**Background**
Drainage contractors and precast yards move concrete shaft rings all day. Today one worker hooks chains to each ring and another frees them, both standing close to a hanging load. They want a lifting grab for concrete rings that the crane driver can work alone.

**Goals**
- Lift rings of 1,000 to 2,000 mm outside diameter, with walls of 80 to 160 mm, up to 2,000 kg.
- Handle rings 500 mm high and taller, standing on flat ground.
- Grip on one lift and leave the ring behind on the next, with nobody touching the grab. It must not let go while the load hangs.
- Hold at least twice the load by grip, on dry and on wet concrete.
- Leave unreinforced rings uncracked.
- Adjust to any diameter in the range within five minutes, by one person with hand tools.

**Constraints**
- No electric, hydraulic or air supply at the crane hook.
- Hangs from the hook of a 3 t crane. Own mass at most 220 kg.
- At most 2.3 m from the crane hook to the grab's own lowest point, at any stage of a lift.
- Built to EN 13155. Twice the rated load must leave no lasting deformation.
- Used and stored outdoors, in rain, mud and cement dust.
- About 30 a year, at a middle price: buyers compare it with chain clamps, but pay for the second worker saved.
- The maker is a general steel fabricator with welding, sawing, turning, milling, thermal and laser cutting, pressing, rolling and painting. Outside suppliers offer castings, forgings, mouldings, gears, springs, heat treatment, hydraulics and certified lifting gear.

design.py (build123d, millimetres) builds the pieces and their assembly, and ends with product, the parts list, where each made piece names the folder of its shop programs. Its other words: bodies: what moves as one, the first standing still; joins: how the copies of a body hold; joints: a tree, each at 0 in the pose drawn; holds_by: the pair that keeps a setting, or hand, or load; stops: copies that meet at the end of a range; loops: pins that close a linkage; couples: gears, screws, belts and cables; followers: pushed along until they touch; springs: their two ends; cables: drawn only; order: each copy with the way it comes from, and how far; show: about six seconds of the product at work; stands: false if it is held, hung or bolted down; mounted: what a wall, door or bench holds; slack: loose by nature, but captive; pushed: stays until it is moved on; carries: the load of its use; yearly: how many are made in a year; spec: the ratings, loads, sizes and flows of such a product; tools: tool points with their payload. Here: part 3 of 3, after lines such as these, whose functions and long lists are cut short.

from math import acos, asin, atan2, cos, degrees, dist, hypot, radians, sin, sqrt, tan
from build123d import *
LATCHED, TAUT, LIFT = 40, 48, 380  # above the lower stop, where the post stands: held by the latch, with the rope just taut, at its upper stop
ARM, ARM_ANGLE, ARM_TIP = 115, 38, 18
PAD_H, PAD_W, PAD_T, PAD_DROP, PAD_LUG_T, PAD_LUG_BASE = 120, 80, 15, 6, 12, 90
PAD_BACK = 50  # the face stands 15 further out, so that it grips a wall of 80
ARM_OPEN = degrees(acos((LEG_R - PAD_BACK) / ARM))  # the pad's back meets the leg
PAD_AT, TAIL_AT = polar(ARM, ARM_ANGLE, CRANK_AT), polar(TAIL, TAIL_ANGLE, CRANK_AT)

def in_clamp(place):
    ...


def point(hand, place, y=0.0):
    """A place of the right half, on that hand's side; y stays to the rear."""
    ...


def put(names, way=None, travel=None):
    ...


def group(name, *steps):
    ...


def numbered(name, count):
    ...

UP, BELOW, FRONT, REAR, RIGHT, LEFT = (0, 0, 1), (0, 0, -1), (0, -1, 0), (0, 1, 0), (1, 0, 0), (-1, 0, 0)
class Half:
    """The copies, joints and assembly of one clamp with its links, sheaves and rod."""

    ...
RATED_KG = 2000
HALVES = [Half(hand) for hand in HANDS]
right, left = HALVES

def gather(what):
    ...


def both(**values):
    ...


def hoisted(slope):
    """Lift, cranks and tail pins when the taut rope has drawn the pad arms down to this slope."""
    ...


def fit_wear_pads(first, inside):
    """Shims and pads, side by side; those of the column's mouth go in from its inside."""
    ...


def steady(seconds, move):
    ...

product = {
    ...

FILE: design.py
    "order": [
        put("Column-1"), *gather(Half.weld_frame), put("Stop boss-1", REAR, 10), put("Latch bracket-1", FRONT, 10), put("Bracket gusset-1", BELOW, 10),
        group("post", put("Post-1"), put("Yoke-1", RIGHT, 430), put("Post flange-1", UP, 10), put(numbered("Fork lug", 2), FRONT, 10),
              *fit_wear_pads(0, False),
              put("Latch star-1", FRONT, 50), put("Star washer-1", FRONT, 50), put("Star pin-1", LEFT, 40), put("Star clip-1", UP, 30),
              *gather(lambda half: half.fit_sheave(0, half.out, 130) + half.fit_axle(0)), put("Rating plate-1", REAR, 10), put(numbered("Plate screw", 2), REAR, 10),
              group("head", put("Head plate-1"), put("Ring lug-1", UP, 10), put(["Ring saddle-1", "Lifting ring-1"], UP, 10)), put("@head", UP, 10),
              put(numbered("Flange washer", 4), BELOW, 10), put(numbered("Flange bolt", 4), BELOW, 35)),
        *fit_wear_pads(8, True), put("@post", UP, 620), put("Stop screw-1", REAR, 35),
        group("latch", put("Latch base-1"), put("Latch housing-1", UP, 10), put("Latch cam-1", REAR, 80), put(numbered("Cam screw", 2), BELOW, 25)),
        put("@latch", FRONT, 90), put(numbered("Base screw", 4), BELOW, 20),
        *gather(Half.hang),
        {"put": ["Hook-1", "Swivel eye-1"], "path": [[0, 0, -6], [-34, 0, -40], [-100, 0, -40]]},
    ],
    "show": [
        {"move": {**hoisted(ARM_OPEN), "lift": 0}, "seconds": 0.5},  # set down: the springs open the pads
        {"move": both(**{"setting.slide": -150, "float.slide": 0}), "seconds": 1.2},  # screwed in to a smaller ring
        steady(0.25, {"lift": 27}), steady(0.5, hoisted(ARM_OPEN)), steady(0.9, hoisted(92)), steady(0.5, hoisted(85)),  # hoist: the catch rights the star, which passes
        steady(0.4, hoisted(60)), steady(0.4, hoisted(ARM_ANGLE)),  # the pads close on the wall
        {"move": {"swivel": 90}, "seconds": 0.6},
        steady(0.4, hoisted(60)), steady(0.5, hoisted(ARM_OPEN)), steady(0.1, {"lift": 15}), steady(0.4, {"lift": 0}),  # set down: the striker tips the star
        steady(0.2, {"lift": 20}), steady(0.3, {"lift": LATCHED - 1}),  # hoist: the star lodges under the catch, and the grab leaves open
    ],
    "stands": False, "mounted": ["Swivel eye-1"],
    "carries": [{"on": [*numbered("Pad", 2), *right.shoes, *left.shoes], "newtons": round(9.81 * RATED_KG)}],
    "tools": [{"on": half.one("Pad"), "at": point(half.hand, in_clamp((PAD_AT[0] + PAD_BACK + PAD_T, PAD_AT[1]))), "payload_kg": RATED_KG / 2} for half in HALVES],
    "spec": {"grams": 180000},
}
